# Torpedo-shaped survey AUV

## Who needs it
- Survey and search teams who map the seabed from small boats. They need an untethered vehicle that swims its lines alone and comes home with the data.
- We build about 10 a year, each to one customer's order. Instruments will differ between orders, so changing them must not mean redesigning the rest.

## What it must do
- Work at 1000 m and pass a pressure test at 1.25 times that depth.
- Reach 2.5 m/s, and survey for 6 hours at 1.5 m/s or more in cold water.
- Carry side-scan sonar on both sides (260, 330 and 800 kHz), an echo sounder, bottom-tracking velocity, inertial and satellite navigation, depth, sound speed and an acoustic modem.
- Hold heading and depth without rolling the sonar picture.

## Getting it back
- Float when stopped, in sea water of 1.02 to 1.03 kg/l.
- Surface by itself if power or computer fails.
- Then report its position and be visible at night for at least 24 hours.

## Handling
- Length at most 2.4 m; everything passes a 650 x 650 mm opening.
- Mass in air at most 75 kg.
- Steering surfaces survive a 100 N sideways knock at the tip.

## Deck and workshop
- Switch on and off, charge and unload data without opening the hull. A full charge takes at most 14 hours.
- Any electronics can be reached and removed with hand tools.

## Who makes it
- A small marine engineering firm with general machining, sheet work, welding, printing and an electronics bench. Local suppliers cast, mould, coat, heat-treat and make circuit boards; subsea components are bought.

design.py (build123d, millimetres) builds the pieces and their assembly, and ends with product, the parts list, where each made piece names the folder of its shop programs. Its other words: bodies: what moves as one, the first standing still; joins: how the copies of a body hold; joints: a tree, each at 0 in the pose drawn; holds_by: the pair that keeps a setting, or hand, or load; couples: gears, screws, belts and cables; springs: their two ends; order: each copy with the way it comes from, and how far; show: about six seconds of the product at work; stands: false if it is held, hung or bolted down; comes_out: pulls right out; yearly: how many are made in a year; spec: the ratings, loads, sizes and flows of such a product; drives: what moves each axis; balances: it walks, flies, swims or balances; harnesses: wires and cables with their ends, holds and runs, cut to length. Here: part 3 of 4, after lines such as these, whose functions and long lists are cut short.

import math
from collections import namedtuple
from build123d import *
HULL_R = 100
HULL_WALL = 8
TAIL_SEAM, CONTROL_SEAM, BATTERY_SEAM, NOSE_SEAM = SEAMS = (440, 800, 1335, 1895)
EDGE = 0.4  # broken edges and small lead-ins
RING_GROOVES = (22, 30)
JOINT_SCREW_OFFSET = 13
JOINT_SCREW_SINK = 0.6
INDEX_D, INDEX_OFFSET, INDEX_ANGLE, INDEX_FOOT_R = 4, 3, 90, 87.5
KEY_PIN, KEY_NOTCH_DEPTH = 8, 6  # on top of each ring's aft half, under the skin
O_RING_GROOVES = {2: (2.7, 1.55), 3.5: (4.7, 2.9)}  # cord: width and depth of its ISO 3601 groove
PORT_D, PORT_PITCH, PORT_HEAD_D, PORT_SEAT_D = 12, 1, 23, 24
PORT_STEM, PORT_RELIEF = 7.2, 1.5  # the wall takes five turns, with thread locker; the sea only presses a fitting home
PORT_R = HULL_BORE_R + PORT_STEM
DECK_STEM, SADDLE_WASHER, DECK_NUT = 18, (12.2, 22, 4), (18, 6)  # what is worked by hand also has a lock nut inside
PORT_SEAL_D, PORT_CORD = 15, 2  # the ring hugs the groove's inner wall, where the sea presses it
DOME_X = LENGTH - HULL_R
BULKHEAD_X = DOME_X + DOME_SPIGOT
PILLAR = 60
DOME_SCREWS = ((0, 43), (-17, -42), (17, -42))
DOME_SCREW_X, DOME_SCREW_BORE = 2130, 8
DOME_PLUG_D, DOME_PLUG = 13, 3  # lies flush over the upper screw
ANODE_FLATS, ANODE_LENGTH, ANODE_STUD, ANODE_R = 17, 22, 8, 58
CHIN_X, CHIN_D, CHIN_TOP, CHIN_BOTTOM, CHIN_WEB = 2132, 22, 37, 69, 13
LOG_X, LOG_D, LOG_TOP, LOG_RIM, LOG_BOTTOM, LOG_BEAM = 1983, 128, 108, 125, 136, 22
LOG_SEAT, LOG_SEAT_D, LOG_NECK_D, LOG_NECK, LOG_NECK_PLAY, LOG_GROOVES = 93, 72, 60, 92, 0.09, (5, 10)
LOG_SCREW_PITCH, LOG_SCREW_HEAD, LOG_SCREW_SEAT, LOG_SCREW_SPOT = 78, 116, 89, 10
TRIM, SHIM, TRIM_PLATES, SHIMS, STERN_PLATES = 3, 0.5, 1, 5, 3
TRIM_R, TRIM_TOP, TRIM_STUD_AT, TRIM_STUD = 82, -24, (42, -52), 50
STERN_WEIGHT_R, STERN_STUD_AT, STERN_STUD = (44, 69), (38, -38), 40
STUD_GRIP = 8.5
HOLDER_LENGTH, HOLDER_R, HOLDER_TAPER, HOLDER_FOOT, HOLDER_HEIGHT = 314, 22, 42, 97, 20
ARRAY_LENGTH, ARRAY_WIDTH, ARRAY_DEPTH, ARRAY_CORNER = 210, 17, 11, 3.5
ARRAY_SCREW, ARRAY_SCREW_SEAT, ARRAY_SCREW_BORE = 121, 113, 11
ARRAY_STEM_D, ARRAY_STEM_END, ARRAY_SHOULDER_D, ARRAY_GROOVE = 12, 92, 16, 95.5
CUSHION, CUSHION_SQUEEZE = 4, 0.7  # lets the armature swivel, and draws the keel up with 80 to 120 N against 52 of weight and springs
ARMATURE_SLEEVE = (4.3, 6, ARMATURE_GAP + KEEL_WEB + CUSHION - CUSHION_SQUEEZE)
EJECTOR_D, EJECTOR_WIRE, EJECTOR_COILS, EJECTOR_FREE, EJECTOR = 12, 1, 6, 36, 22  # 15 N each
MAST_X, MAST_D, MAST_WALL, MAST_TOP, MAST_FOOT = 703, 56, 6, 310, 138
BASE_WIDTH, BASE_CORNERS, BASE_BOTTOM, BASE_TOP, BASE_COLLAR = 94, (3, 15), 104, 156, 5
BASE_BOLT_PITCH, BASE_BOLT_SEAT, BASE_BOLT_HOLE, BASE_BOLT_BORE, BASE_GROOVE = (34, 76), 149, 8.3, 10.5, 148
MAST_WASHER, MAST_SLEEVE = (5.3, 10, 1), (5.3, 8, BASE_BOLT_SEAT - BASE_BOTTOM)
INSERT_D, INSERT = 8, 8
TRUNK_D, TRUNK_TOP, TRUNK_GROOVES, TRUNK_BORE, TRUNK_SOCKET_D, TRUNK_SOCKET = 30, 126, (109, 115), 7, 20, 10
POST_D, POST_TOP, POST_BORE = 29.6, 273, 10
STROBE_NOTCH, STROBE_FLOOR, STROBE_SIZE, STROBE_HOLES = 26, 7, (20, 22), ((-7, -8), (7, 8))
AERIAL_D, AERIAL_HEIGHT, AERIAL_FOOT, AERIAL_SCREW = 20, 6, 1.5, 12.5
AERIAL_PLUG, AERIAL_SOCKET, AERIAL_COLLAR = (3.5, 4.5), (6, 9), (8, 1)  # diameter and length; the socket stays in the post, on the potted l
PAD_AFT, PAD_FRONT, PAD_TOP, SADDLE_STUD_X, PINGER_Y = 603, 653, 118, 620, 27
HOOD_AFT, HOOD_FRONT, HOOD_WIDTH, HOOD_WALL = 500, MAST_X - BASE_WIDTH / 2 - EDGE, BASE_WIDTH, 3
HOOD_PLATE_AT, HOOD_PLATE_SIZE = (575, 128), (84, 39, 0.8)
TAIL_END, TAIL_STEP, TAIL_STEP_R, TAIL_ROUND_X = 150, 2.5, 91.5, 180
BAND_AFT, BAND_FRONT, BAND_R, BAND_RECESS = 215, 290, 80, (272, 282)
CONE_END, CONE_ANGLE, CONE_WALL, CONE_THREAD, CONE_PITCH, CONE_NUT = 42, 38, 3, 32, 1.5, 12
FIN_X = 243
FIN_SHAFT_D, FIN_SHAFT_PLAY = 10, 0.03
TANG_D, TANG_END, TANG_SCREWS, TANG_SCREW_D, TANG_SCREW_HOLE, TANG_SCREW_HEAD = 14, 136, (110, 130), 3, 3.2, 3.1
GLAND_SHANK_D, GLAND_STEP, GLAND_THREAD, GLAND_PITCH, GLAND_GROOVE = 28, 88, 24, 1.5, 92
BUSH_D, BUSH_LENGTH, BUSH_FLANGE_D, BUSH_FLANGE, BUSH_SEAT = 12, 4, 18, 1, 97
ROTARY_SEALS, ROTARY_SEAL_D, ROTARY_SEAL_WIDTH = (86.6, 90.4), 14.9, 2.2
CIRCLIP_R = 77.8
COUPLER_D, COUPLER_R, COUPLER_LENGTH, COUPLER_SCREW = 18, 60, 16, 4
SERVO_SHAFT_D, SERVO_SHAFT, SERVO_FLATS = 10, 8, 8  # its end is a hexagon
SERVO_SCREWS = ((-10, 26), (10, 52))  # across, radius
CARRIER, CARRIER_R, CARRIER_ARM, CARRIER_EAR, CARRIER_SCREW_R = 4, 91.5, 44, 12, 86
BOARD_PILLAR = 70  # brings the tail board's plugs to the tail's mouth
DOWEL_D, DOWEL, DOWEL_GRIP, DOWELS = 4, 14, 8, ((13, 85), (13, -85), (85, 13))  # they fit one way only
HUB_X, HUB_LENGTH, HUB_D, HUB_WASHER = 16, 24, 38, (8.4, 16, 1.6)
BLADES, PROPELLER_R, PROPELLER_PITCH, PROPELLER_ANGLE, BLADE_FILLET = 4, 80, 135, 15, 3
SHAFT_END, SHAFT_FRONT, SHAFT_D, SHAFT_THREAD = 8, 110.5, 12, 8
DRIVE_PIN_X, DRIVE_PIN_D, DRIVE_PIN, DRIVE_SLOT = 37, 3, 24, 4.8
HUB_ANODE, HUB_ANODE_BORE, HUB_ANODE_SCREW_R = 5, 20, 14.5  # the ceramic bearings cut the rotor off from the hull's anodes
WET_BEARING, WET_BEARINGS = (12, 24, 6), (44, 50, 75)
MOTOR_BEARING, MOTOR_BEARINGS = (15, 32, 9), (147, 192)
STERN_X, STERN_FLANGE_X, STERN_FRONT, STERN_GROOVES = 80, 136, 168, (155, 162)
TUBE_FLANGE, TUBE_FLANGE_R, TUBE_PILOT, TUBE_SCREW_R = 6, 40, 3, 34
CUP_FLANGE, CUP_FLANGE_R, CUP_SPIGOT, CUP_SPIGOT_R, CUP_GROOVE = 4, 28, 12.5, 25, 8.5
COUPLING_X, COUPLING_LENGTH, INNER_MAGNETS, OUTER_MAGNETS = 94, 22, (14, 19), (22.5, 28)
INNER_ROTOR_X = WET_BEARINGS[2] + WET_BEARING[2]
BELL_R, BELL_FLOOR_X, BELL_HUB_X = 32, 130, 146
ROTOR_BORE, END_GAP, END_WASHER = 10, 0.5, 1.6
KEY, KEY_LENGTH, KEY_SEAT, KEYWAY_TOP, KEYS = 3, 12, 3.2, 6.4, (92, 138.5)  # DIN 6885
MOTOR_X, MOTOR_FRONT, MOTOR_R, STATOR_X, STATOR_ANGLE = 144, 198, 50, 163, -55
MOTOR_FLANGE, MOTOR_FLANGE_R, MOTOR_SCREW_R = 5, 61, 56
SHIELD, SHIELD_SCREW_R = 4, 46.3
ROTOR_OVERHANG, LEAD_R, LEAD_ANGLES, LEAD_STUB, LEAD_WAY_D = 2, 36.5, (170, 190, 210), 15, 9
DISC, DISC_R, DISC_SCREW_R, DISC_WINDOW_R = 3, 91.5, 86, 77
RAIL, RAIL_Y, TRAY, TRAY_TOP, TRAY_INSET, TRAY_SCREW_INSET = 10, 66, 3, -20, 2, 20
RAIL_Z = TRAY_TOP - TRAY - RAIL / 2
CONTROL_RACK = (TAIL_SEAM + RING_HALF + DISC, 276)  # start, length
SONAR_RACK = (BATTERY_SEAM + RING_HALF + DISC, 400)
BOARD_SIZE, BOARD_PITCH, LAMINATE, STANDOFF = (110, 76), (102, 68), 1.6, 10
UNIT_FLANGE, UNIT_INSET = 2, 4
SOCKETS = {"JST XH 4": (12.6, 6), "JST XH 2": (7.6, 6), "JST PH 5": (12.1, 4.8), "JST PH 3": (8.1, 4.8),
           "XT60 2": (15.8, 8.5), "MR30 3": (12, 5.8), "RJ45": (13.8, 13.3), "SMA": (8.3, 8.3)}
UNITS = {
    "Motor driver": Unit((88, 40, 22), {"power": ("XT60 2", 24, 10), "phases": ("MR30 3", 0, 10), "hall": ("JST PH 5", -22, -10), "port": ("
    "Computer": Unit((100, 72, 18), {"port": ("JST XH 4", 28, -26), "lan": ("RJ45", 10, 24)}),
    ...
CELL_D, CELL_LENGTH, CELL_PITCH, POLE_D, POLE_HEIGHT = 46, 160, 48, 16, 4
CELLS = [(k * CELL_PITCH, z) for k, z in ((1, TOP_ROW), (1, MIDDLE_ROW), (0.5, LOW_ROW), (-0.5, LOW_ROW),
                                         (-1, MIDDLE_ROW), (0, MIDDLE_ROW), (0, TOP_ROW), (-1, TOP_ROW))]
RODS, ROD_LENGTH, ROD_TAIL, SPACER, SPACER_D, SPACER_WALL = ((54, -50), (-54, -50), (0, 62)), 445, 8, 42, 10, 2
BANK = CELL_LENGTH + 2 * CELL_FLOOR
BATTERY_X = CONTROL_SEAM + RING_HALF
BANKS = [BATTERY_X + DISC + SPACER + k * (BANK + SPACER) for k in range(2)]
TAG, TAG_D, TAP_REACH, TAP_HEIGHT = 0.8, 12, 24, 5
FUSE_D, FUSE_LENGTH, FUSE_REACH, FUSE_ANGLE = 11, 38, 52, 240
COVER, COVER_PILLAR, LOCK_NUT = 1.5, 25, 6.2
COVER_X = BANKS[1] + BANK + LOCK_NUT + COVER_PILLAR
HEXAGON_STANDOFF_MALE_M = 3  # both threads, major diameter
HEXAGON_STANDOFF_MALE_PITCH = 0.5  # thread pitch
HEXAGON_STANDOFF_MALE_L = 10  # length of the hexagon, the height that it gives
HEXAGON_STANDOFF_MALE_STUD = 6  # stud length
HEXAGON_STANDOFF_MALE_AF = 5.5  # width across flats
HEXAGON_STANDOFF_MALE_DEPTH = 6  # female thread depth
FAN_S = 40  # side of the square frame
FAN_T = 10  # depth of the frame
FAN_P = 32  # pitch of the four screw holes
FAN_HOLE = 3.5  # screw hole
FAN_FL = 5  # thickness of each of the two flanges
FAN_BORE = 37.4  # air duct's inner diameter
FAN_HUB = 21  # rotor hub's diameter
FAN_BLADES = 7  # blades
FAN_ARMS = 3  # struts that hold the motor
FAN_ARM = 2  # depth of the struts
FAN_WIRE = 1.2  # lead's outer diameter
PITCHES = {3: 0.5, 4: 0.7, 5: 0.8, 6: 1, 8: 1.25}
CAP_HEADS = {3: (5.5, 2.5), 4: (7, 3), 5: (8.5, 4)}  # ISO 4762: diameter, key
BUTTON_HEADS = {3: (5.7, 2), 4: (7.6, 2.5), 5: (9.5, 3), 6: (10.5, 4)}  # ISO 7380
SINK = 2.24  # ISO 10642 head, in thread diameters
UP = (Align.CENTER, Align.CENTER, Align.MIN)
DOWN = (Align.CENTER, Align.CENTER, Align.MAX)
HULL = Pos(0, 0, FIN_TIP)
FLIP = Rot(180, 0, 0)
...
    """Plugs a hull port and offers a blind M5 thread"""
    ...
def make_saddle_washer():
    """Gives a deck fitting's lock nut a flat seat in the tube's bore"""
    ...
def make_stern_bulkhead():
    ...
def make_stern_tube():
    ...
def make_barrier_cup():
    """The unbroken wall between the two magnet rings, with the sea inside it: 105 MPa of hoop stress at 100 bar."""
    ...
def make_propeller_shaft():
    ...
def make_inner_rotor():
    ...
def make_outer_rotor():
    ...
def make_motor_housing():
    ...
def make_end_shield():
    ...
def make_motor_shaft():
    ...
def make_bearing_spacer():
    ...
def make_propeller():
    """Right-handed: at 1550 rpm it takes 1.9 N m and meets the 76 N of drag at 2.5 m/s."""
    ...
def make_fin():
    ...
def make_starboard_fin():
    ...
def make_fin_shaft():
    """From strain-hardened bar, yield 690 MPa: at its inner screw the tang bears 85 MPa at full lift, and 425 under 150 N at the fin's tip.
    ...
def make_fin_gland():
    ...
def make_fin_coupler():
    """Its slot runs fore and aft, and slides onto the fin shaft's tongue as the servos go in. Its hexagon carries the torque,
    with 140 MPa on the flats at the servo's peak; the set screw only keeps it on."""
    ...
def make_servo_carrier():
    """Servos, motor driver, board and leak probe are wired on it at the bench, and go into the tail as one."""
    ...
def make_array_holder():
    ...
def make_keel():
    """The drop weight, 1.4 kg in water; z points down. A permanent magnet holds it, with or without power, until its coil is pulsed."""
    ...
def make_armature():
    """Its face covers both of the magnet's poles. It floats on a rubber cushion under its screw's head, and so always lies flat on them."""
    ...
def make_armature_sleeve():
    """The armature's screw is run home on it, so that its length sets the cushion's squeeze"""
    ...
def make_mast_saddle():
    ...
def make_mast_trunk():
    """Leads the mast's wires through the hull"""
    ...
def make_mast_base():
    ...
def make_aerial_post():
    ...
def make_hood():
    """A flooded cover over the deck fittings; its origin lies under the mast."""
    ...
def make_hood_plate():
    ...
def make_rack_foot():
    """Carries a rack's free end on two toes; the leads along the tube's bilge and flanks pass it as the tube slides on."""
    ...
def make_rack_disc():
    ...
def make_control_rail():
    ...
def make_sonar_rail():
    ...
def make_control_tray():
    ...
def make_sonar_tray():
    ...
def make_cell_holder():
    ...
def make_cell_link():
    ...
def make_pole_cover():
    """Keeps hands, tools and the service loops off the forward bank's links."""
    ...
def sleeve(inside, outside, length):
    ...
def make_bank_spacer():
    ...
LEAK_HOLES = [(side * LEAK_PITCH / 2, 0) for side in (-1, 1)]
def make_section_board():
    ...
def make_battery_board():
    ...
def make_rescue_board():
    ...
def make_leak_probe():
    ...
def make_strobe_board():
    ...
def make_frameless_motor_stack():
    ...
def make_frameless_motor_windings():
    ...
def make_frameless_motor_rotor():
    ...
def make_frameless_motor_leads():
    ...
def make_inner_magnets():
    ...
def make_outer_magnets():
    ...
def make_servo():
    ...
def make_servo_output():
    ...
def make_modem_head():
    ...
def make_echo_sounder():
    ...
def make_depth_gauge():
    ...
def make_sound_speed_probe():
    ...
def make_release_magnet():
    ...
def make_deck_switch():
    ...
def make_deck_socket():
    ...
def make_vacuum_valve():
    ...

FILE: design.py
def make_doppler_log():
    neck, r = LOG_NECK_D / 2 - LOG_NECK_PLAY, LOG_D / 2
    with BuildPart() as log:
        revolve(upright((LOG_SEAT - LOG_NECK, 0), (LOG_SEAT - LOG_NECK, neck - 1), (LOG_SEAT - LOG_NECK + 2, neck),
                        *o_ring_grooves([LOG_SEAT - depth for depth in LOG_GROOVES[::-1]], LOG_NECK_D / 2, 2, LOG_NECK_PLAY),
                        (LOG_SEAT, neck), (LOG_SEAT, LOG_SEAT_D / 2),
                        (LOG_TOP, LOG_SEAT_D / 2), (LOG_TOP, r - 1.5), (LOG_TOP + 1.5, r), (LOG_BOTTOM, r), (LOG_BOTTOM, 0)))
        with Locations(*[place * Rot(0, LOG_BEAM, 0) for place in circle(Pos(0, 0, LOG_RIM), r / math.sqrt(2), 4)]):
            Box(LOG_D, LOG_D, 40, align=UP, mode=Mode.SUBTRACT)  # the four beam faces
            with Locations((-4, 0)):
                Cylinder(20, 1, align=DOWN, mode=Mode.SUBTRACT)
        screws = corners(Pos(), (LOG_SCREW_PITCH, LOG_SCREW_PITCH))
        spot_face(lifted(screws, LOG_TOP), 5.5)
        with BuildSketch(Plane.XY.offset(LOG_SCREW_HEAD)), PolarLocations(r, 4, 45):
            SlotCenterToCenter(LOG_D - LOG_SCREW_PITCH * math.sqrt(2), LOG_SCREW_SPOT)  # the screws' recesses are open at the rim
        extrude(amount=LOG_BOTTOM - LOG_SCREW_HEAD, mode=Mode.SUBTRACT)
    return log.part


def make_array():
    back, stem = HOLDER_FOOT + HOLDER_HEIGHT - ARRAY_DEPTH, ARRAY_STEM_D / 2 - 0.03
    with BuildPart() as array:
        with BuildSketch(Plane.XY.offset(back)):
            RectangleRounded(ARRAY_LENGTH, ARRAY_WIDTH, ARRAY_CORNER)
        extrude(amount=ARRAY_DEPTH)
        revolve(upright((ARRAY_STEM_END, 0), (ARRAY_STEM_END, stem - EDGE), (ARRAY_STEM_END + EDGE, stem),
                        *o_ring_grooves([ARRAY_GROOVE], ARRAY_STEM_D / 2, 2, 0.03), (PORT_R, stem),
                        (PORT_R, ARRAY_SHOULDER_D / 2), (back, ARRAY_SHOULDER_D / 2), (back, 0)))
    return array.part


def make_mast_tube():
    r, shoulder = MAST_D / 2, MAST_TOP - MAST_D / 2
    with BuildPart() as tube:
        revolve(upright((MAST_FOOT, r - MAST_WALL), (MAST_FOOT, r - 1), (MAST_FOOT + 1.5, r), (shoulder, r), (MAST_TOP, 0, r),
                        (MAST_TOP - MAST_WALL, 0), (shoulder, r - MAST_WALL, MAST_WALL - r)))
    return tube.part


def make_aerial():
    with BuildPart() as aerial:
        Cylinder(AERIAL_D / 2, AERIAL_HEIGHT, align=UP)
        Cylinder(POST_D / 2, AERIAL_FOOT, align=UP)
        Cylinder(AERIAL_PLUG[0] / 2, AERIAL_PLUG[1], align=DOWN)
        spot_face(AERIAL_SCREWS, 2.4)
    return aerial.part


def make_aerial_socket():
    (d, length), (collar_d, collar), (plug_d, depth) = AERIAL_SOCKET, AERIAL_COLLAR, AERIAL_PLUG
    bore, floor = plug_d / 2 + 0.05, -depth - 0.5
    with BuildPart() as socket:
        revolve(upright((-length, 0), (-length, d / 2), (-collar, d / 2), (-collar, collar_d / 2), (0, collar_d / 2), (0, bore), (floor, bore), (floor, 0)))
    return socket.part


def make_pinger():
    with BuildPart() as pinger:
        revolve(upright((-8, 0), (-8, 3), (0, 3), (0, 13), (30, 13), (32, 11), (32, 0)))
    return pinger.part


def boxed_unit(name):
    (length, width, height), sockets = UNITS[name]
    with BuildPart() as unit:
        Box(length - 4 * UNIT_INSET, width, height, align=UP)
        fillet(unit.edges().filter_by(Axis.Z), 2)
        Box(length, width, UNIT_FLANGE, align=UP)
        spot_face(unit_feet(name), 3.4)
        if width > 70:
            with Locations((0, 0, height)), GridLocations(5, 0, 13, 1):
                Box(1.5, width - 48, 6, align=UP)  # cooling fins
        for kind, x, y in sockets.values():
            with Locations((x, y, height)):
                Box(*SOCKETS[kind], 2.5, align=DOWN, mode=Mode.SUBTRACT)  # the socket's mouth
    return unit.part


def make_fan_frame():
    with BuildPart() as frame:
        with BuildSketch(Plane.XY, Plane.XY.offset(FAN_T - FAN_FL)):
            RectangleRounded(FAN_S, FAN_S, (FAN_S - FAN_P) * 0.42)
        extrude(amount=FAN_FL)
        with Locations((0, 0, FAN_T / 2)):
            Cylinder(FAN_S / 2 - 0.2, FAN_T)
            Cylinder(FAN_BORE / 2, FAN_T, mode=Mode.SUBTRACT)
        with Locations((0, 0, FAN_ARM / 2)):
            Cylinder(FAN_HUB / 2, FAN_ARM)  # motor's base, with the circuit board inside
        reach = (FAN_BORE + 1 - FAN_HUB) / 2 + 1
        for k in range(FAN_ARMS):
            with Locations(Location((0, 0, 0), (0, 0, 360 / FAN_ARMS * k - 90)) * Location((FAN_HUB / 2 - 1 + reach / 2, 0, FAN_ARM / 2))):
                Box(reach, 2 * FAN_WIRE + 1.4, FAN_ARM)
        with Locations(*[(x, y, FAN_T / 2) for x in (-FAN_P / 2, FAN_P / 2) for y in (-FAN_P / 2, FAN_P / 2)]):
            Cylinder(FAN_HOLE / 2, FAN_T, mode=Mode.SUBTRACT)
        with Locations((0, -FAN_HUB / 2 + 1 - FAN_S / 2, FAN_WIRE / 2)):
            Box(2 * FAN_WIRE + 0.1, FAN_S, FAN_WIRE + 0.1, mode=Mode.SUBTRACT)  # the leads' channel, out through the flange
    return frame.part


def make_fan_rotor():
    low, high = FAN_ARM + 0.4, FAN_T - 0.5
    tall, tip = high - low - 0.8, FAN_BORE / 2 - 0.012 * FAN_S - 0.1
    with BuildPart() as blade:
        for r, lean in ((FAN_HUB / 2 - 0.6, 48), (tip + 2, 28)):
            c, s = math.cos(math.radians(lean)), math.sin(math.radians(lean))
            half = tall / s / 2 * 0.94
            with BuildSketch(Plane((r, 0, (low + high) / 2), (0, c, s), (1, 0, 0))):
                with BuildLine():
                    ThreePointArc((-half, 0), (0, half * 0.14 + 0.5 + FAN_S / 150), (half, 0))
                    ThreePointArc((half, 0), (0, half * 0.14), (-half, 0))
                make_face()
        loft()
        with Locations((0, 0, (low + high) / 2)):
            Cylinder(tip, high - low, mode=Mode.INTERSECT)
    with BuildPart() as rotor:
        with Locations((0, 0, (low + high) / 2)):
            Cylinder(FAN_HUB / 2, high - low)
        fillet(rotor.edges().group_by(Axis.Z)[-1], FAN_HUB * 0.04)
        for k in range(FAN_BLADES):
            add(blade.part.rotate(Axis.Z, 360 / FAN_BLADES * k))
    return rotor.part


def make_fan_leads():
    start, end = -FAN_HUB / 2 + 0.9, -FAN_S / 2 - 12  # the first 12 mm of about 300
    with BuildPart() as leads:
        with Locations(*[Location((x, (start + end) / 2, FAN_WIRE / 2), (90, 0, 0)) for x in (-FAN_WIRE / 2, FAN_WIRE / 2)]):
            Cylinder(FAN_WIRE / 2 - 0.02, start - end)
    return leads.part


def make_cell():
    """The plus pole is at +z."""
    r, end = CELL_D / 2, CELL_LENGTH / 2
    with BuildPart() as cell:
        revolve(upright((-end - POLE_HEIGHT, 3), (-end - POLE_HEIGHT, POLE_D / 2), (-end, POLE_D / 2), (-end, r - 1), (1 - end, r), (end - 1, r), (end, r - 1),
                        (end, POLE_D / 2 - 1), (end + POLE_HEIGHT, POLE_D / 2 - 1), (end + POLE_HEIGHT, 3), (end - 6, 3), (end - 6, 0), (6 - end, 0), (6 - end, 3)))
    return cell.part


def pole_tag(reach, width):
    with BuildPart() as tag:
        with BuildSketch():
            Circle(TAG_D / 2)
            Rectangle(reach, width, align=(Align.MIN, Align.CENTER))
            Circle(3.2, mode=Mode.SUBTRACT)
        extrude(amount=TAG)
    return tag.part


def make_tap_fuse():
    with BuildPart() as fuse:
        add(pole_tag(TAP_REACH, 5))
        with Locations((TAP_REACH + 3, 0, 0)):
            Box(17, 6, TAP_HEIGHT, align=(Align.MAX, Align.CENTER, Align.MIN))
    return fuse.part


def make_main_fuse():
    with BuildPart() as fuse:
        add(pole_tag(FUSE_REACH, 8))
        with Locations(aft(FUSE_REACH - 3, 0, FUSE_D / 2 - EDGE)):
            Cylinder(FUSE_D / 2, FUSE_LENGTH, align=UP)
        with Locations((FUSE_REACH, 0, 0)):
            Box(7, 7, FUSE_D, align=UP)  # the lead's crimp
    return fuse.part


def make_thermistor():
    with BuildPart() as thermistor:
        Box(10, 6, 3, align=UP)
    return thermistor.part

# Standard parts


def screw(d, length, head, key):
    """head: its half section from the shank up to the top face."""
    top = head[-1][0]
    with BuildPart() as body:
        revolve(upright((-length, 0), (-length, 0.38 * d), (0.12 * d - length, d / 2), *head, (top, 0)))
        with BuildSketch(Plane.XY.offset(top)):
            RegularPolygon(key / 2, 6, major_radius=False)
        extrude(amount=-0.45 * d, mode=Mode.SUBTRACT)
    return body.part


def cap_screw(d, length):
    head, key = CAP_HEADS[d]
    return screw(d, length, [(0, d / 2), (0, head / 2), (0.9 * d, head / 2), (d, 0.45 * head)], key)


def button_screw(d, length):
    head, key = BUTTON_HEADS[d]
    return screw(d, length, [(0, d / 2), (0, head / 2), (0.1 * d, head / 2), (0.55 * d, 0.62 * key, 0.6 * head)], key)


def countersunk_screw(d, length):
    return screw(d, length, [((1 - SINK) * d / 2, d / 2), (0, SINK * d / 2)], BUTTON_HEADS[d][1])


def set_screw(d, length):
    return screw(d, length, [(0, d / 2)], d / 2)


def make_strobe_screw():
    return screw(2.2, 6.5, [(0, 1.1), (0, 2), (1, 2), (1.6, 1.3)], 1.3)


def hexagon(flats, height):
    with BuildPart() as prism:
        with BuildSketch():
            RegularPolygon(flats / 2, 6, major_radius=False)
        extrude(amount=height)
    return prism.part


def make_rod_nut():
    with BuildPart() as nut:
        add(hexagon(8, 4.7))
        revolve(upright((4.7, 0), (4.7, 3.75), (5.6, 3.75), (6.2, 3.2), (6.2, 0)))
        spot_face([Pos()], 5)
    return nut.part


def make_deck_nut():
    with BuildPart() as nut:
        add(hexagon(*DECK_NUT))
        spot_face([Pos()], PORT_D)
    return nut.part


def make_propeller_nut():
    with BuildPart() as nut:
        add(hexagon(13, 6.4))
        revolve(upright((6.4, 0), (6.4, 6.15), (9.85, 6.15), (16, 0, 6.15)))
        spot_face([Pos()], SHAFT_THREAD, 9.6)
    return nut.part


def make_hexagon_standoff_male_standoff():
    up, down = (Align.CENTER, Align.CENTER, Align.MIN), (Align.CENTER, Align.CENTER, Align.MAX)
    with BuildPart() as standoff:
        Cylinder(0.59 * HEXAGON_STANDOFF_MALE_AF, HEXAGON_STANDOFF_MALE_L, align=up)
        chamfer(standoff.edges().filter_by(GeomType.CIRCLE), 0.08 * HEXAGON_STANDOFF_MALE_AF)  # turned ends, which cut the hexagon's corners
        with BuildSketch():
            RegularPolygon(HEXAGON_STANDOFF_MALE_AF / 2, 6, major_radius=False, rotation=30)
        extrude(amount=HEXAGON_STANDOFF_MALE_L, mode=Mode.INTERSECT)
        with Locations((0, 0, HEXAGON_STANDOFF_MALE_L)):
            Cylinder(HEXAGON_STANDOFF_MALE_M / 2, HEXAGON_STANDOFF_MALE_DEPTH, align=down, mode=Mode.SUBTRACT)  # female thread, at its major diameter
        Cylinder(HEXAGON_STANDOFF_MALE_M / 2 - 0.65 * HEXAGON_STANDOFF_MALE_PITCH, 1.5 * HEXAGON_STANDOFF_MALE_PITCH, align=down)  # undercut
        with Locations((0, 0, -1.5 * HEXAGON_STANDOFF_MALE_PITCH)):
            Cylinder(HEXAGON_STANDOFF_MALE_M / 2, HEXAGON_STANDOFF_MALE_STUD - 1.5 * HEXAGON_STANDOFF_MALE_PITCH, align=down)  # stud
        chamfer(standoff.edges().group_by(Axis.Z)[0], 0.6 * HEXAGON_STANDOFF_MALE_PITCH)
    return standoff.part


def pillar(d, flats, length, depth):
    with BuildPart() as post:
        add(hexagon(flats, length))
        Cylinder(d / 2, 2 * d, align=DOWN)
        spot_face([Pos(0, 0, length - depth)], d)
    return post.part


def make_cover_pillar():
    with BuildPart() as post:
        add(hexagon(8, COVER_PILLAR))
        spot_face([Pos()], 5)
    return post.part


def make_dome_plug():
    with BuildPart() as plug:
        Cylinder(DOME_PLUG_D / 2 + 0.15, DOME_PLUG, align=UP)
        chamfer(plug.edges().filter_by(GeomType.CIRCLE), 0.7)
    return plug.part


def make_hub_anode():
    with BuildPart() as anode:
        add(sleeve(HUB_ANODE_BORE, HUB_D, HUB_ANODE))
        drill(plain(lifted(HUB_ANODE_SCREWS, HUB_ANODE), 3.4, HUB_ANODE, 3 * SINK))
    return anode.part


def make_ejector_spring():
    return sleeve(EJECTOR_D - 2 * EJECTOR_WIRE, EJECTOR_D, EJECTOR)


def make_anode():
    with BuildPart() as anode:
        add(hexagon(ANODE_FLATS, ANODE_LENGTH))
        Cylinder(2.5, ANODE_STUD, align=DOWN)
    return anode.part


def pin(d, length):
    with BuildPart() as dowel:
        Cylinder(d / 2, length, align=UP)
        chamfer(dowel.edges().filter_by(GeomType.CIRCLE), d / 10)
    return dowel.part


def threaded_rod(length):
    with BuildPart() as rod:
        Cylinder(2.5, length, align=DOWN)
    return rod.part


def make_key():
    with BuildPart() as key:
        with BuildSketch():
            SlotOverall(KEY_LENGTH, KEY)
        extrude(amount=KEY)
    return key.part


def o_ring(bore, cord):
    with BuildPart() as ring:
        Torus((bore + cord) / 2, cord / 2)
    return ring.part


def bearing_ring(size, outer):
    bore, outside, width = size
    split_d = bore + 0.32 * (outside - bore)
    with BuildPart() as ring:
        add(sleeve(split_d + 0.5, outside, width) if outer else sleeve(bore, split_d, width))
        chamfer(ring.edges().filter_by(GeomType.CIRCLE).group_by(SortBy.RADIUS)[-1 if outer else 0], 0.3)
    return ring.part


def make_fin_bush():
    """Pressed in, and shut in between the shaft's collar and its circlip."""
    r = BUSH_D / 2 + 0.03
    with BuildPart() as bush:
        revolve(upright((-BUSH_LENGTH, FIN_SHAFT_D / 2), (-BUSH_LENGTH, r), (0, r), (0, BUSH_FLANGE_D / 2),
                        (BUSH_FLANGE, BUSH_FLANGE_D / 2), (BUSH_FLANGE, FIN_SHAFT_D / 2 + EDGE), (BUSH_FLANGE - EDGE, FIN_SHAFT_D / 2)))
    return bush.part


def make_lead_bush():
    r = LEAD_WAY_D / 2
    with BuildPart() as bush:
        revolve(upright((-SHIELD - 2.2, r - 0.8), (-SHIELD - 2.2, r), (0, r), (0, r + 1), (1, r + 1), (1, r - 0.8)))
    return bush.part


def make_circlip():
    with BuildPart() as clip:
        with BuildSketch():
            with Locations((0, 0.4)):
                Circle(6.2)
            with Locations((0, -5.5)):
                RectangleRounded(8.4, 4.6, 1)
            Circle(4.8, mode=Mode.SUBTRACT)
            Rectangle(2.4, 10, align=(Align.CENTER, Align.MAX), mode=Mode.SUBTRACT)
            with Locations((-2.7, -6), (2.7, -6)):
                Circle(0.75, mode=Mode.SUBTRACT)
        extrude(amount=1)
    return clip.part


def placed(piece, places):
    return [HULL * place * piece for place in places]


if __name__ == "__main__":
    fin = make_fin()
    mast = HULL * Pos(MAST_X, 0, 0)
    mast_bolts = [Pos(MAST_X, 0, 0) * bolt for bolt in MAST_BOLTS]
    assembly = Compound(children=[
        HULL * Pos(TAIL_END, 0, 0) * make_tail_housing(),  # Tail housing-1
        HULL * Pos(TAIL_SEAM, 0, 0) * make_control_tube(),  # Control tube-1
        HULL * Pos(CONTROL_SEAM, 0, 0) * make_battery_tube(),  # Battery tube-1
        HULL * Pos(BATTERY_SEAM, 0, 0) * make_sonar_tube(),  # Sonar tube-1
        HULL * Pos(NOSE_SEAM, 0, 0) * make_nose_housing(),  # Nose housing-1
        *placed(make_joint_ring(), [Pos(x, 0, 0) for x in SEAMS]),  # Joint ring
        *placed(o_ring(179, 3.5), [forward(x + end * groove) for x in SEAMS for end in (-1, 1) for groove in RING_GROOVES]),  # Joint O-ring
        *placed(sleeve(2.4, INDEX_D, 12), [radial(x + INDEX_OFFSET, INDEX_ANGLE, INDEX_FOOT_R) for x in SEAMS]),  # Index pin
        *placed(sleeve(2.4, INDEX_D, KEY_PIN), [radial(x - INDEX_OFFSET, 0, INDEX_FOOT_R) for x in SEAMS]),  # Key pin
        *placed(countersunk_screw(4, 12), [place for x in SEAMS for end in (-1, 1)
                                           for place in joint_screws(x + end * JOINT_SCREW_OFFSET, HULL_R - JOINT_SCREW_SINK)]),  # Joint screw
        *placed(o_ring(PORT_SEAL_D, PORT_CORD), lifted(SEATS.values(), O_RING_GROOVES[PORT_CORD][1] / 2)),  # Port seal
        *placed(o_ring(PORT_SEAL_D, PORT_CORD), lifted(STUD_SEATS, O_RING_GROOVES[PORT_CORD][1] / 2)),  # Stud seal
        *placed(make_anode(), ANODES),  # Anode
        *placed(make_hull_stud(), STUD_SEATS),  # Hull stud

        HULL * Pos(CONE_END, 0, 0) * make_tail_cone(),  # Tail cone-1
        HULL * Pos(STERN_X, 0, 0) * make_stern_bulkhead(),  # Stern bulkhead-1
        *placed(o_ring(124, 3.5), [forward(x) for x in STERN_GROOVES]),  # Stern O-ring
        *placed(cap_screw(5, 25), lifted(STERN_SCREWS, TAIL_END - STERN_FLANGE_X)),  # Stern screw
        HULL * Pos(STERN_X, 0, 0) * make_barrier_cup(),  # Barrier cup-1
        HULL * forward(STERN_X + CUP_GROOVE) * o_ring(47, 2),  # Cup O-ring-1
        HULL * Pos(CONE_END, 0, 0) * make_stern_tube(),  # Stern tube-1
        *placed(countersunk_screw(4, 12), lifted(TUBE_SCREWS, TUBE_FLANGE)),  # Stern tube screw
        *placed(bearing_ring(WET_BEARING, True), [forward(x) for x in WET_BEARINGS]),  # Wet bearing outer
        *placed(bearing_ring(WET_BEARING, False), [forward(x) for x in WET_BEARINGS]),  # Wet bearing inner
        HULL * Pos(WET_BEARINGS[1] + WET_BEARING[2], 0, 0) * make_bearing_spacer(),  # Bearing spacer-1
        HULL * PROPELLER * Pos(SHAFT_END, 0, 0) * make_propeller_shaft(),  # Propeller shaft-1
        HULL * PROPELLER * radial(DRIVE_PIN_X, 0, -DRIVE_PIN / 2) * pin(DRIVE_PIN_D, DRIVE_PIN),  # Drive pin-1
        HULL * HUB * make_propeller(),  # Propeller-1
        HULL * HUB * FLIP * make_hub_anode(),  # Hub anode-1
        *placed(countersunk_screw(3, 12), [HUB * FLIP * place for place in lifted(HUB_ANODE_SCREWS, HUB_ANODE)]),  # Anode screw
        HULL * forward(HUB_X) * sleeve(*HUB_WASHER),  # Propeller washer-1
        HULL * aft(HUB_X) * make_propeller_nut(),  # Propeller nut-1
        HULL * PROPELLER * Pos(INNER_ROTOR_X, 0, 0) * make_inner_rotor(),  # Inner rotor-1
        HULL * forward(COUPLING_X) * make_inner_magnets(),  # Inner magnets-1
        HULL * forward(COUPLING_X) * make_outer_magnets(),  # Outer magnets-1
        HULL * Pos(COUPLING_X, 0, 0) * make_outer_rotor(),  # Outer rotor-1
        *placed(make_key(), [radial(KEYS[0], PROPELLER_ANGLE, KEY_SEAT), radial(KEYS[1], 0, KEY_SEAT)]),  # Key
        *placed(sleeve(4.3, 12, END_WASHER), [forward(SHAFT_FRONT + END_GAP), aft(BELL_FLOOR_X)]),  # Rotor washer
        *placed(button_screw(4, 10), lifted([forward(SHAFT_FRONT + END_GAP), aft(BELL_FLOOR_X)], END_WASHER)),  # Rotor screw
        HULL * Pos(MOTOR_X, 0, 0) * make_motor_housing(),  # Motor housing-1
        *placed(cap_screw(4, 12), lifted(MOTOR_SCREWS, MOTOR_FLANGE)),  # Motor screw
        HULL * Pos(BELL_FLOOR_X + END_GAP, 0, 0) * make_motor_shaft(),  # Motor shaft-1
        *placed(bearing_ring(MOTOR_BEARING, True), [forward(x) for x in MOTOR_BEARINGS]),  # Motor bearing outer
        *placed(bearing_ring(MOTOR_BEARING, False), [forward(x) for x in MOTOR_BEARINGS]),  # Motor bearing inner
        HULL * STATOR * make_frameless_motor_stack(),  # Stator-1
        HULL * STATOR * make_frameless_motor_windings(),  # Windings-1
        HULL * STATOR * make_frameless_motor_leads(),  # Motor leads-1
        HULL * STATOR * make_frameless_motor_rotor(),  # Motor rotor-1
        HULL * Pos(MOTOR_BEARINGS[1], 0, 0) * make_end_shield(),  # End shield-1
        *placed(cap_screw(3, 10), lifted(SHIELD_SCREWS, SHIELD)),  # Shield screw
        *placed(make_lead_bush(), LEAD_WAYS),  # Lead bush

        HULL * FIN_PLACES[0] * fin,  # Top fin-1
        HULL * FIN_PLACES[1] * make_starboard_fin(),  # Starboard fin-1
        *placed(fin, FIN_PLACES[2:]),  # Fin
        *placed(make_fin_shaft(), TANG_PLACES),  # Fin shaft
        *placed(countersunk_screw(TANG_SCREW_D, 8), [tang * place for tang in TANG_PLACES for place in lifted(FIN_SCREWS, TANG_SCREW_HEAD)]),  # Fin screw
        *placed(make_fin_gland(), FIN_PLACES),  # Fin gland
        *placed(o_ring(25, 2), lifted(FIN_PLACES, GLAND_GROOVE)),  # Gland O-ring
        *placed(make_fin_bush(), lifted(FIN_PLACES, BUSH_SEAT) + [place * FLIP for place in lifted(FIN_PLACES, BAND_R)]),  # Fin bush
        *placed(sleeve(FIN_SHAFT_D - 0.4, ROTARY_SEAL_D + 0.3, 1.6), [place for r in ROTARY_SEALS for place in lifted(FIN_PLACES, r - 0.8)]),  # Rotary seal
        *placed(make_circlip(), lifted(FIN_PLACES, CIRCLIP_R)),  # Circlip
        *placed(make_fin_coupler(), lifted(FIN_PLACES, COUPLER_R)),  # Fin coupler
        *placed(set_screw(5, 5), [place * forward(SERVO_FLATS / 2 + 5, 0, COUPLER_R + COUPLER_SCREW) for place in FIN_PLACES]),  # Coupler screw
        *placed(make_servo(), FIN_PLACES),  # Servo
        *placed(make_servo_output(), FIN_PLACES),  # Servo output
        *placed(countersunk_screw(3, 10), lifted(SERVO_FEET, CARRIER)),  # Servo screw
        HULL * forward(BAND_FRONT) * make_servo_carrier(),  # Servo carrier-1
        *placed(pin(DOWEL_D, DOWEL), lifted(CARRIER_DOWELS, -DOWEL_GRIP)),  # Carrier dowel
        *placed(button_screw(4, 10), lifted(CARRIER_SCREWS, CARRIER)),  # Carrier screw

        *placed(make_rack_disc(), RING_DISCS),  # Rack disc
        *placed(make_rack_foot(), [forward(sum(rack)) for rack in RACKS]),  # Rack foot
        *placed(make_hexagon_standoff_male_standoff(), TIE_POSTS),  # Tie post
        *placed(button_screw(4, 10), [place for disc in lifted(RING_DISCS, DISC) for place in circle(disc, DISC_SCREW_R, 4, 45)]),  # Disc screw
        *placed(make_control_rail(), [Pos(CONTROL_RACK[0], y, RAIL_Z) for y in (RAIL_Y, -RAIL_Y)]),  # Control rail
        *placed(make_sonar_rail(), [Pos(SONAR_RACK[0], y, RAIL_Z) for y in (RAIL_Y, -RAIL_Y)]),  # Sonar rail
        *placed(button_screw(4, 10), [Pos(0, y, RAIL_Z) * end for start, length in RACKS
                                      for end in (aft(start - DISC), forward(start + length + DISC)) for y in (RAIL_Y, -RAIL_Y)]),  # Rail screw
        HULL * Pos(CONTROL_RACK[0], 0, TRAY_TOP - TRAY) * make_control_tray(),  # Control tray-1
        HULL * Pos(SONAR_RACK[0], 0, TRAY_TOP - TRAY) * make_sonar_tray(),  # Sonar tray-1
        *placed(button_screw(4, 10), tray_screws(CONTROL_RACK) + tray_screws(SONAR_RACK)),  # Tray screw
        *placed(make_section_board(), SECTION_BOARDS),  # Section board
        HULL * BATTERY_BOARD * make_battery_board(),  # Battery board-1
        HULL * RESCUE_BOARD * make_rescue_board(),  # Rescue board-1
        *placed(pillar(3, HEXAGON_STANDOFF_MALE_AF, BOARD_PILLAR, HEXAGON_STANDOFF_MALE_DEPTH), lifted(BOARD_FEET[:4], -BOARD_PILLAR)),  # Board pillar
        *placed(make_hexagon_standoff_male_standoff(), lifted(BOARD_FEET[4:] + unit_feet("Computer", UNIT_PLACES["Computer"]) + RESCUE_FEET, -STANDOFF)),  # Standoff
        *placed(button_screw(3, 6), lifted(BOARD_FEET + RESCUE_FEET, LAMINATE)),  # Board screw
        *placed(make_leak_probe(), LEAK_PROBES),  # Leak probe
        *placed(button_screw(3, 5), [place * Pos(*at, LAMINATE) for place in LEAK_PROBES for at in LEAK_HOLES]),  # Probe screw
        HULL * UNIT_PLACES["Motor driver"] * boxed_unit("Motor driver"),  # Motor driver-1
        HULL * UNIT_PLACES["Computer"] * boxed_unit("Computer"),  # Computer-1
        HULL * UNIT_PLACES["Network switch"] * boxed_unit("Network switch"),  # Network switch-1
        HULL * UNIT_PLACES["Radio"] * boxed_unit("Radio"),  # Radio-1
        HULL * UNIT_PLACES["Emergency battery"] * boxed_unit("Emergency battery"),  # Emergency battery-1
        HULL * UNIT_PLACES["Inertial unit"] * boxed_unit("Inertial unit"),  # Inertial unit-1
        HULL * UNIT_PLACES["Sonar processor"] * boxed_unit("Sonar processor"),  # Sonar processor-1
        HULL * UNIT_PLACES["Modem"] * boxed_unit("Modem"),  # Modem-1
        *placed(button_screw(3, 6), [foot for name, place in UNIT_PLACES.items() for foot in lifted(unit_feet(name, place), UNIT_FLANGE)]),  # Unit screw
        HULL * FAN_PLACE * make_fan_frame(),  # Fan-1
        HULL * FAN_PLACE * make_fan_rotor(),  # Fan rotor-1
        HULL * FAN_PLACE * make_fan_leads(),  # Fan leads-1
        *placed(cap_screw(3, 14), lifted(corners(FAN_PLACE, (FAN_P, FAN_P)), FAN_T)),  # Fan screw

        *placed(make_cell_holder(), [place for x in BANKS for place in (forward(x), aft(x + BANK))]),  # Cell holder
        *placed(make_cell(), [(aft if (bank + k) % 2 else forward)(x + BANK / 2, *at) for bank, x in enumerate(BANKS) for k, at in enumerate(CELLS)]),  # Cell
        *placed(make_cell_link(), [link_place(bank, k) for bank in range(2) for k in range(7)]),  # Cell link
        *placed(make_tap_fuse(), TAPS),  # Tap fuse
        HULL * MAIN_FUSE * make_main_fuse(),  # Main fuse-1
        *placed(button_screw(6, 10), [cell_screw(bank, k, front) for bank in range(2) for front in (False, True) for k in range(8)]),  # Cell screw
        HULL * THERMISTOR * make_thermistor(),  # Thermistor-1
        *placed(make_bank_spacer(), [aft(x, *at) for x in BANKS for at in RODS]),  # Bank spacer
        *placed(threaded_rod(ROD_LENGTH), [aft(BATTERY_X - ROD_TAIL, *at) for at in RODS]),  # Tie rod
        *placed(make_rod_nut(), [Pos(0, *at) * end for end in (aft(BATTERY_X), forward(BANKS[1] + BANK)) for at in RODS]),  # Rod nut
        *placed(make_cover_pillar(), [aft(COVER_X, *at) for at in RODS]),  # Cover pillar
        HULL * forward(COVER_X) * make_pole_cover(),  # Pole cover-1
        *placed(button_screw(5, 12), [forward(COVER_X + COVER, *at) for at in RODS]),  # Cover screw

        mast * make_mast_saddle(),  # Mast saddle-1
        mast * make_mast_trunk(),  # Mast trunk-1
        *placed(o_ring(27, 2), [Pos(MAST_X, 0, z) for z in TRUNK_GROOVES]),  # Trunk O-ring
        mast * make_mast_base(),  # Mast base-1
        *placed(sleeve(5, INSERT_D, INSERT), lifted(mast_bolts, BASE_BOTTOM - INSERT)),  # Mast insert
        *placed(sleeve(*MAST_SLEEVE), lifted(mast_bolts, BASE_BOTTOM)),  # Mast sleeve
        *placed(sleeve(*MAST_WASHER), lifted(mast_bolts, BASE_BOLT_SEAT)),  # Mast washer
        *placed(cap_screw(5, 55), lifted(mast_bolts, BASE_BOLT_SEAT + MAST_WASHER[2])),  # Mast bolt
        mast * Pos(0, 0, BASE_GROOVE) * o_ring(55, 2),  # Mast O-ring-1
        mast * make_mast_tube(),  # Mast tube-1
        mast * make_aerial_post(),  # Aerial post-1
        mast * Pos(0, 0, POST_TOP) * make_aerial(),  # Aerial-1
        mast * Pos(0, 0, POST_TOP) * make_aerial_socket(),  # Aerial socket-1
        *placed(make_strobe_screw(), [Pos(MAST_X, 0, POST_TOP + AERIAL_FOOT) * place for place in AERIAL_SCREWS]),  # Aerial screw
        *placed(make_strobe_board(), STROBE_PLACES),  # Strobe board
        *placed(make_strobe_screw(), [place * Pos(*at, LAMINATE) for place in STROBE_PLACES for at in STROBE_HOLES]),  # Strobe screw
        HULL * Pos(SADDLE_STUD_X, PINGER_Y, PAD_TOP) * make_pinger(),  # Pinger-1
        HULL * SEATS["switch"] * make_deck_switch(),  # Deck switch-1
        HULL * SEATS["charge"] * make_deck_socket(),  # Charging socket-1
        HULL * SEATS["data"] * make_deck_socket(),  # Data socket-1
        HULL * SEATS["valve"] * make_vacuum_valve(),  # Vacuum valve-1
        *placed(make_saddle_washer(), DECK_WASHERS),  # Saddle washer
        *placed(make_deck_nut(), [place * FLIP for place in DECK_WASHERS]),  # Deck nut
        mast * make_hood(),  # Hood-1
        HULL * Pos(0, 0, HOOD_PLATE_AT[1]) * radial(HOOD_PLATE_AT[0], 90, HOOD_WIDTH / 2) * make_hood_plate(),  # Hood plate-1
        *placed(countersunk_screw(4, 12), HOOD_SCREWS),  # Hood screw

        *placed(make_array_holder(), ARRAY_PLACES),  # Array holder
        *placed(make_array(), ARRAY_PLACES),  # Side-scan array
        *placed(o_ring(9, 2), lifted(ARRAY_PLACES, ARRAY_GROOVE)),  # Array O-ring
        *placed(button_screw(5, 12), lifted(STUD_SEATS[:5], ARRAY_SCREW_SEAT - PORT_R)),  # Stud screw
        HULL * SEATS["probe"] * make_sound_speed_probe(),  # Sound-speed probe-1
        HULL * SEATS["magnet"] * make_release_magnet(),  # Release magnet-1
        HULL * KEEL * make_keel(),  # Keel-1
        HULL * ARMATURE_PLACE * make_armature(),  # Armature-1
        HULL * ARMATURE_FOOT * make_armature_sleeve(),  # Armature sleeve-1
        HULL * KEEL * CUSHION_SEAT * Pos(0, 0, -CUSHION_SQUEEZE / 2) * sleeve(ARMATURE_SLEEVE[1], 12, CUSHION),  # Armature cushion-1
        HULL * ARMATURE_WASHER * sleeve(4.3, 12, END_WASHER),  # Armature washer-1
        HULL * ARMATURE_WASHER * Pos(0, 0, END_WASHER) * button_screw(4, 16),  # Armature screw-1
        *placed(make_ejector_spring(), EJECTORS),  # Ejector spring
        *placed(set_screw(6, 8), [KEEL * place for place in lifted(KEEL_PLUGS, -2)]),  # Keel plug

        *placed(make_trim_weight(), [BOW_STACK * Pos(0, 0, SHIMS * SHIM + k * TRIM) for k in range(TRIM_PLATES)]),  # Trim weight
        *placed(make_trim_shim(), [BOW_STACK * Pos(0, 0, k * SHIM) for k in range(SHIMS)]),  # Trim shim
        *placed(make_stern_weight(), [STERN_STACK * Pos(0, 0, k * TRIM) for k in range(STERN_PLATES)]),  # Stern weight
        *placed(threaded_rod(TRIM_STUD), lifted(TRIM_SEATS, TRIM_STUD - STUD_GRIP)),  # Trim stud
        *placed(threaded_rod(STERN_STUD), lifted(STERN_SEATS, STERN_STUD - STUD_GRIP)),  # Stern stud
        *placed(make_rod_nut(), lifted(TRIM_SEATS, SHIMS * SHIM + TRIM_PLATES * TRIM) + lifted(STERN_SEATS, STERN_PLATES * TRIM)),  # Trim nut
        HULL * Pos(DOME_X, 0, 0) * make_nose_dome(),  # Nose dome-1
        *placed(pillar(4, 7, PILLAR, 10), [forward(BULKHEAD_X, *at) for at in DOME_SCREWS]),  # Dome pillar
        *placed(cap_screw(4, 20), [forward(DOME_SCREW_X, *at) for at in DOME_SCREWS] + [radial(CHIN_X, 180, CHIN_TOP + CHIN_WEB)]),  # Dome screw
        HULL * Pos(DOME_X, 0, 0) * DOME_PLUG_SEAT * make_dome_plug(),  # Dome plug-1
        HULL * radial(CHIN_X, 180, CHIN_TOP) * make_chin_fitting(),  # Chin fitting-1
        HULL * SEATS["sounder"] * make_echo_sounder(),  # Echo sounder-1
        HULL * SEATS["gauge"] * make_depth_gauge(),  # Depth gauge-1

        HULL * SEATS["modem"] * make_modem_head(),  # Modem head-1
        HULL * LOG * make_doppler_log(),  # Doppler log-1
        *placed(o_ring(57, 2), [LOG * Pos(0, 0, LOG_SEAT - depth) for depth in LOG_GROOVES]),  # Log O-ring
        HULL * LOG * make_log_collar(),  # Log collar-1
        *placed(cap_screw(5, 35), lifted(LOG_SCREWS, LOG_SCREW_HEAD)),  # Log screw
    ])


# Pieces

ALLOY, SHEET, STAINLESS, ACETAL = "aluminium 6061-T6", "aluminium 5052-H32", "stainless steel 316", "acetal (POM)"
YELLOW, YELLOW_PLASTIC = "#e6b800 paint", "#e6b800 plastic"
MOTOR = "frameless torque motor 85 x 23, bore 51, 2.4 N m, Hall sensors"
SERVO = "rudder servo 24 V 1.2 A, 2 A peak, steel spur gears 570:1, 6 N m rated, 10 N m peak, 8 mm hexagon output, absolute magnetic encoder, RS-485"
FAN = "axial fan 40 x 40 x 10, 24 V, 11 m3/h"


def thread(male, d, start, end, pitch=None):
    return {"male": male, "d": d, "pitch": pitch or PITCHES[d], "from": list(start), "to": list(end)}


def bought(name, material, finish, grams, *threads):
    return {"bought": name, "material": material, "finish": finish, "grams": grams, **({"threads": list(threads)} if threads else {})}


def standoff_threads(d, length, depth):
    return thread(True, d, (0, 0, -1.5 * PITCHES[d]), (0, 0, -2 * d)), thread(False, d, (0, 0, length), (0, 0, length - depth))


STEM = thread(True, PORT_D, (0, 0, -PORT_RELIEF), (0, 0, -PORT_STEM), PORT_PITCH)
LONG_STEM = thread(True, PORT_D, (0, 0, -PORT_RELIEF), (0, 0, -DECK_STEM), PORT_PITCH)
FIN_SHAFT_BAR = "strain-hardened to ASTM A276 condition B, yield 690 MPa"
MADE = {
    (ALLOY, YELLOW): ["Tail housing", "Battery tube", "Nose housing", "Nose dome", "Keel"],
    ("aluminium 7075-T6", YELLOW): ["Control tube", "Sonar tube"],  # hard anodised, painted, and guarded by the zinc anodes
    (ALLOY, "aluminium"): ["Joint ring", "Stern bulkhead", "Stern tube", "Motor housing", "End shield", "Control rail", "Sonar rail", "Bank spacer",
                           "Saddle washer"],
    (ALLOY, "dark grey anodised aluminium"): ["Propeller"],
    (SHEET, "aluminium"): ["Servo carrier", "Rack disc", "Rack foot", "Control tray", "Sonar tray"],
    (SHEET, "#1c2030 paint"): ["Hood plate"],
    (STAINLESS, "stainless steel"): ["Hull stud", "Bearing spacer", "Propeller shaft", "Inner rotor", "Fin shaft", "Fin gland", "Mast trunk",
                                     "Armature sleeve", "Trim weight", "Trim shim", "Stern weight"],
    ("stainless steel 304", "stainless steel"): ["Ejector spring"],
    ("stainless steel 303", "stainless steel"): ["Motor shaft", "Fin coupler"],
    ("stainless steel 430", "stainless steel"): ["Outer rotor"],
    ("stainless steel 430", "nickel"): ["Armature"],
    ("titanium grade 2", "titanium"): ["Barrier cup"],
    ("copper", "copper"): ["Cell link"],
    (ACETAL, "white plastic"): ["Cell holder", "Pole cover"],
    (ACETAL, YELLOW_PLASTIC): ["Fin", "Starboard fin", "Chin fitting"],
    ("PVC", "#4a4448 plastic"): ["Array holder"],
    ("acrylic", "clear"): ["Mast base"],
    ("PVC", YELLOW): ["Log collar", "Tail cone", "Mast saddle"],
    ("ASA", YELLOW): ["Hood"],
    ("ASA", "#e3d2cc plastic"): ["Aerial post"],
    ("FR4", "green"): ["Section board", "Battery board", "Rescue board", "Leak probe"],
    ("FR4", "white"): ["Strobe board"],
}
STANDARD = {
    "ISO10642 M4x12": ["Joint screw", "Stern tube screw", "Hood screw"], "ISO10642 M3x10": ["Servo screw"], "ISO10642 M3x12": ["Anode screw"],
    "ISO4762 M3x10": ["Shield screw"], "ISO4762 M3x14": ["Fan screw"], "ISO4762 M4x12": ["Motor screw"], "ISO4762 M4x20": ["Dome screw"],
    "ISO7380 M4x16": ["Armature screw"], "ISO4762 M5x25": ["Stern screw"], "ISO4762 M5x35": ["Log screw"], "ISO4762 M5x55": ["Mast bolt"],
    "ISO7380 M3x6": ["Board screw", "Unit screw"], "ISO7380 M5x12": ["Stud screw", "Cover screw"], "ISO7380 M6x10": ["Cell screw"],
    "ISO7380 M4x10": ["Rotor screw", "Carrier screw", "Disc screw", "Rail screw", "Tray screw"],
    "ISO7380 M3x5": ["Probe screw"], "ISO7089 M5": ["Mast washer"], "ISO4035 M12x1": ["Deck nut"],
    "ISO10642 M3x8": ["Fin screw"], "ISO4026 M5x5": ["Coupler screw"], "ISO4026 M6x8": ["Keel plug"], "TAPPING 2.2x6.5": ["Strobe screw", "Aerial screw"],
    "ISO2338 3x24": ["Drive pin"], "ISO7089 M8": ["Propeller washer"], "DIN1587 M8": ["Propeller nut"], "ISO7040 M5": ["Rod nut", "Trim nut"],
    f"ISO2338 {DOWEL_D}x{DOWEL}": ["Carrier dowel"], f"ROD M5x{ROD_LENGTH}": ["Tie rod"], f"ROD M5x{TRIM_STUD}": ["Trim stud"], f"ROD M5x{STERN_STUD}": ["Stern stud"],
}
O_RINGS = {"Joint": "179x3.5", "Stern": "124x3.5", "Cup": "47x2", "Gland": "25x2", "Trunk": "27x2", "Mast": "55x2", "Array": "9x2", "Log": "57x2"}
PIECES = {
    **{name: {"folder": name.lower().replace(" ", "_"), "material": material, "finish": finish} for (material, finish), names in MADE.items() for name in names},
    "Top fin": {"folder": "fin", "material": ACETAL, "finish": "#8f1c1c plastic"},
    **{name: {"bought": size, "material": STAINLESS, "finish": "stainless steel"} for size, names in STANDARD.items() for name in names},
    **{f"{name} O-ring": {"bought": f"ORING {size}", "material": "rubber NBR"} for name, size in O_RINGS.items()},
    **{f"Wet bearing {ring}": {"bought": "BEARING 6901", "material": "zirconia ceramic", "finish": "white plastic"} for ring in ("inner", "outer")},
    **{f"Motor bearing {ring}": {"bought": "BEARING 6002"} for ring in ("inner", "outer")},
    **{name: {"bought": f"ORING {PORT_SEAL_D}x{PORT_CORD}", "material": "rubber NBR"} for name in ("Port seal", "Stud seal")},
    "Key": bought("parallel key DIN6885 A 3 x 3 x 12, A4", STAINLESS, "stainless steel", 0.8),
    **{name: bought("heavy washer DIN 7349 4.3 x 12 x 1.6, A4", STAINLESS, "stainless steel", 1.3) for name in ("Rotor washer", "Armature washer")},
    "Armature cushion": bought("rubber washer 6 x 12 x 4, 70 Shore A", "rubber EPDM", "black rubber", 0.4),
    "Dome plug": bought("flush rubber blanking plug for a 13 mm recess", "rubber EPDM", YELLOW_PLASTIC, 0.5),
    "Mast sleeve": bought("spacer sleeve 5.3 x 8 x 45, A4", STAINLESS, "stainless steel", 10),
    "Mast insert": bought("solid screw-in thread insert M5, outside M8, 8 long, A4", STAINLESS, "stainless steel", 1.7,
                          thread(True, INSERT_D, (0, 0, INSERT), (0, 0, 0)), thread(False, 5, (0, 0, INSERT), (0, 0, 0))),
    "Key pin": bought("slotted spring pin ISO 8752 4 x 8, stainless", STAINLESS, "stainless steel", 0.5),
    "Index pin": bought("slotted spring pin ISO 8752 4 x 12, stainless", STAINLESS, "stainless steel", 0.7),
    "Circlip": {**bought("shaft circlip DIN 471 10 x 1, groove 9.6 x 1.1", "spring steel", "blackened steel", 0.43), "flexible": True},
    "Fin bush": bought("flanged plain bush 10 x 12 x 5, flange 18, for use under water", "PEEK", "black plastic", 0.5),
    "Lead bush": bought("push-in cable bush for a 9 mm hole, nylon", "PA6", "black plastic", 0.2),
    "Rotary seal": bought("rotary seal 10 x 14.9 x 2.2, polyurethane ring on a nitrile energiser, for closed grooves, 300 bar", "rubber NBR", "black rubber", 0.3),
    **{name: bought("male-female hexagon standoff M3 x 10 + 6, 5.5 across flats, brass", "brass", "brass", 2.2,
                    *standoff_threads(3, STANDOFF, HEXAGON_STANDOFF_MALE_DEPTH)) for name in ("Standoff", "Tie post")},
    "Board pillar": bought("male-female hexagon standoff M3 x 70 + 6, 5.5 across flats, A2", "stainless steel 304", "stainless steel", 14.5,
                           *standoff_threads(3, BOARD_PILLAR, HEXAGON_STANDOFF_MALE_DEPTH)),
    "Dome pillar": bought("male-female hexagon standoff M4 x 60 + 8, 7 across flats, A4", STAINLESS, "stainless steel", 20, *standoff_threads(4, PILLAR, 10)),
    "Anode": bought("zinc anode, 17 across flats x 22, with an M5 stud", "zinc", "zinc", 40, thread(True, 5, (0, 0, 0), (0, 0, -ANODE_STUD))),
    "Hub anode": bought("zinc ring anode 38 x 20 x 5 with two countersunk holes", "zinc", "zinc", 28),
    "Cover pillar": bought("female hexagon standoff M5 x 25, 8 across flats, aluminium", "aluminium", "aluminium", 2.6, thread(False, 5, (0, 0, 0), (0, 0, COVER_PILLAR))),
    "Stator": bought(MOTOR, "laminated silicon steel", "steel", 290.6),
    "Windings": bought(MOTOR, "copper, potted", "copper", 170),
    "Motor rotor": bought(MOTOR, "steel ring with neodymium magnets", "nickel", 191.2),
    "Motor leads": bought(MOTOR, "copper wire in ptfe, glass-epoxy board", "green", 3.5),
    "Inner magnets": bought("eight-pole Halbach magnet ring 38 x 28 x 22 in a welded 316 sleeve", "neodymium magnet", "stainless steel", 85),
    "Outer magnets": bought("eight-pole magnet ring 56 x 45 x 22", "neodymium magnet", "nickel", 143),
    "Servo": bought(SERVO, "aluminium", "black paint", 180,
                    *[thread(False, 3, (BAND_FRONT - FIN_X, *at), (BAND_FRONT - FIN_X - 8, *at)) for at in SERVO_SCREWS]),
    "Servo output": bought(SERVO, "steel", "steel", 8.5),
    "Motor driver": bought("brushless motor driver for up to 80 V, 12 A, 25 A peak, Hall inputs, RS-485", "aluminium", "black paint", 140),
    "Computer": bought("single-board computer 24 V 12 W with 512 GB store, in a heat spreader", "aluminium", "black paint", 240),
    "Network switch": bought("Ethernet switch, three ports, 24 V 2 W", "aluminium", "blue paint", 70),
    "Radio": bought("satellite receiver, radio and position reporter 24 V 4 W with reserve input", "aluminium", "aluminium", 70),
    "Emergency battery": bought("lithium iron phosphate pack 6.4 V 3.2 Ah with protection board and thermistor", "plastic", "blue plastic", 190),
    "Inertial unit": bought("inertial navigation unit 24 V 6 W, RS-485", "aluminium", "red paint", 480),
    "Sonar processor": bought("side-scan sonar processor 260, 330 and 800 kHz, 24 V 5 W, Ethernet", "aluminium", "aluminium", 330),
    "Modem": bought("acoustic modem electronics 24 V 25 W sending, RS-485", "aluminium", "aluminium", 110),
    "Fan": bought(FAN, "pbt, glass-filled", "black plastic", 9.9),
    "Fan rotor": bought(FAN, "pbt, glass-filled, on a steel ring magnet", "dark grey plastic", 6.8),
    "Fan leads": bought(FAN, "copper wire in pvc", "red plastic", 0.17),
    "Cell": bought("lithium iron phosphate cell 46160, 3.2 V 30 Ah, M6 terminals", "aluminium", "blue plastic", 575,
                   *[thread(False, 6, (0, 0, end * (CELL_LENGTH / 2 + POLE_HEIGHT)), (0, 0, end * (CELL_LENGTH / 2 - 6))) for end in (-1, 1)]),
    "Main fuse": bought("ceramic fuse 10 x 38, 15 A, breaks 50 kA at 600 V DC, sleeved, with an M6 tag and a crimped lead", "ceramic", "white plastic", 16),
    "Tap fuse": bought("fused cell sense lead: M6 tag with a potted 1 A fuse that breaks 300 A at 125 V DC", "copper", "orange plastic", 1.8),
    "Thermistor": bought("insulated NTC thermistor 10k with leads", "epoxy", "black plastic", 0.5),
    "Mast tube": bought("borosilicate pressure tube 56 x 6 with a round end", "glass", "clear", 345),
    "Aerial": bought("combined satellite and radio aerial 20 x 6 on a foot with two screw holes, MCX plug underneath", "ceramic", "#e3d2cc plastic", 10),
    "Aerial socket": bought("MCX socket with a collar, for RG178 cable", "brass", "brass", 2),
    "Pinger": bought("water-activated locator pinger 37.5 kHz, self-contained", "aluminium", "black paint", 45, thread(True, 6, (0, 0, 0), (0, 0, -8))),
    "Deck switch": bought("subsea rotary switch for a 6 mm key, two poles, 60 V 3 A, 1000 m", STAINLESS, "black paint", 50, LONG_STEM),
    "Charging socket": bought("subsea bulkhead socket, 4 pins, 300 V 10 A, with blanking cap", STAINLESS, "black paint", 65, LONG_STEM),
    "Data socket": bought("subsea bulkhead Ethernet socket with blanking cap", STAINLESS, "black paint", 65, LONG_STEM),
    "Vacuum valve": bought("vacuum test port with relief valve, 0.7 bar", STAINLESS, "black paint", 45, LONG_STEM),
    "Side-scan array": bought("side-scan transducer 260, 330 and 800 kHz, 1000 m", "ceramic potted in epoxy", "black plastic", 130),
    "Sound-speed probe": bought("sound-speed probe 24 V 0.3 W, RS-485, 1000 m", "titanium", "black paint", 45, STEM),
    "Release magnet": bought("potted permanent holding magnet, 300 N, with a 6 V 5 W coil that releases it, 1000 m", "stainless steel 430", "nickel", 140, STEM),
    "Echo sounder": bought("echo sounder 24 V 2 W, RS-485, 1000 m", "ceramic potted in epoxy", "black plastic", 220, STEM),
    "Depth gauge": bought("depth transmitter 24 V 0.2 W, RS-485, 1000 m", STAINLESS, "stainless steel", 80, STEM),
    "Modem head": bought("acoustic modem and positioning transducer, 1000 m", "ceramic potted in epoxy", "black plastic", 330, STEM),
    "Doppler log": bought("Doppler velocity log 600 kHz, four beams, 24 V 5 W, RS-485, 1000 m", "aluminium", "#3a3434 paint", 1250),
}
PLANNED_THREADS = {
    "Tail cone": [thread(False, CONE_THREAD, (0, 0, 0), (CONE_NUT, 0, 0), CONE_PITCH)],
    "Stern tube": [thread(True, CONE_THREAD, (0, 0, 0), (CONE_NUT + 4, 0, 0), CONE_PITCH)],
    "Fin gland": [thread(True, GLAND_THREAD, (0, 0, BAND_R), (0, 0, GLAND_STEP - 2.3), GLAND_PITCH)],
    "Tail housing": [thread(False, GLAND_THREAD, *[(place * Pos(0, 0, r)).position for r in (GLAND_STEP - 0.5, BAND_R - 1)], GLAND_PITCH)
                     for place in from_station(TAIL_END, FIN_PLACES)],
    "Hull stud": [STEM],
    "Mast trunk": [thread(True, PORT_D, (0, 0, PORT_R - PORT_RELIEF), (0, 0, PORT_R - PORT_STEM), PORT_PITCH)],
    **{name: [thread(False, PORT_D, seat.position, (seat * Pos(0, 0, -HULL_WALL)).position, PORT_PITCH) for seat in seats]
       for name, seats in (("Control tube", CONTROL_SEATS), ("Sonar tube", SONAR_SEATS))},
}
for name, threads in PLANNED_THREADS.items():
    PIECES[name]["threads"] = threads


# Order of assembly

BOW, STERN, ABOVE, BELOW = [1, 0, 0], [-1, 0, 0], [0, 0, 1], [0, 0, -1]


def some(name, count, batch=0):
    """That many copies of a piece; batch 1 gives the next so many."""
    return [f"{name}-{batch * count + k + 1}" for k in range(count)]


def out_of(place):
    return [round(v, 6) for v in Plane(place).z_dir]


def put(copies, way=None, travel=40):
    step = {"put": [copies] if isinstance(copies, str) else copies}
    return {**step, "from": way, "travel": travel} if way else step


def group(name, way, travel, *steps):
    """Built aside, then put in as one."""
    return [{"group": name, "steps": list(steps)}, put(f"@{name}", way, travel)]
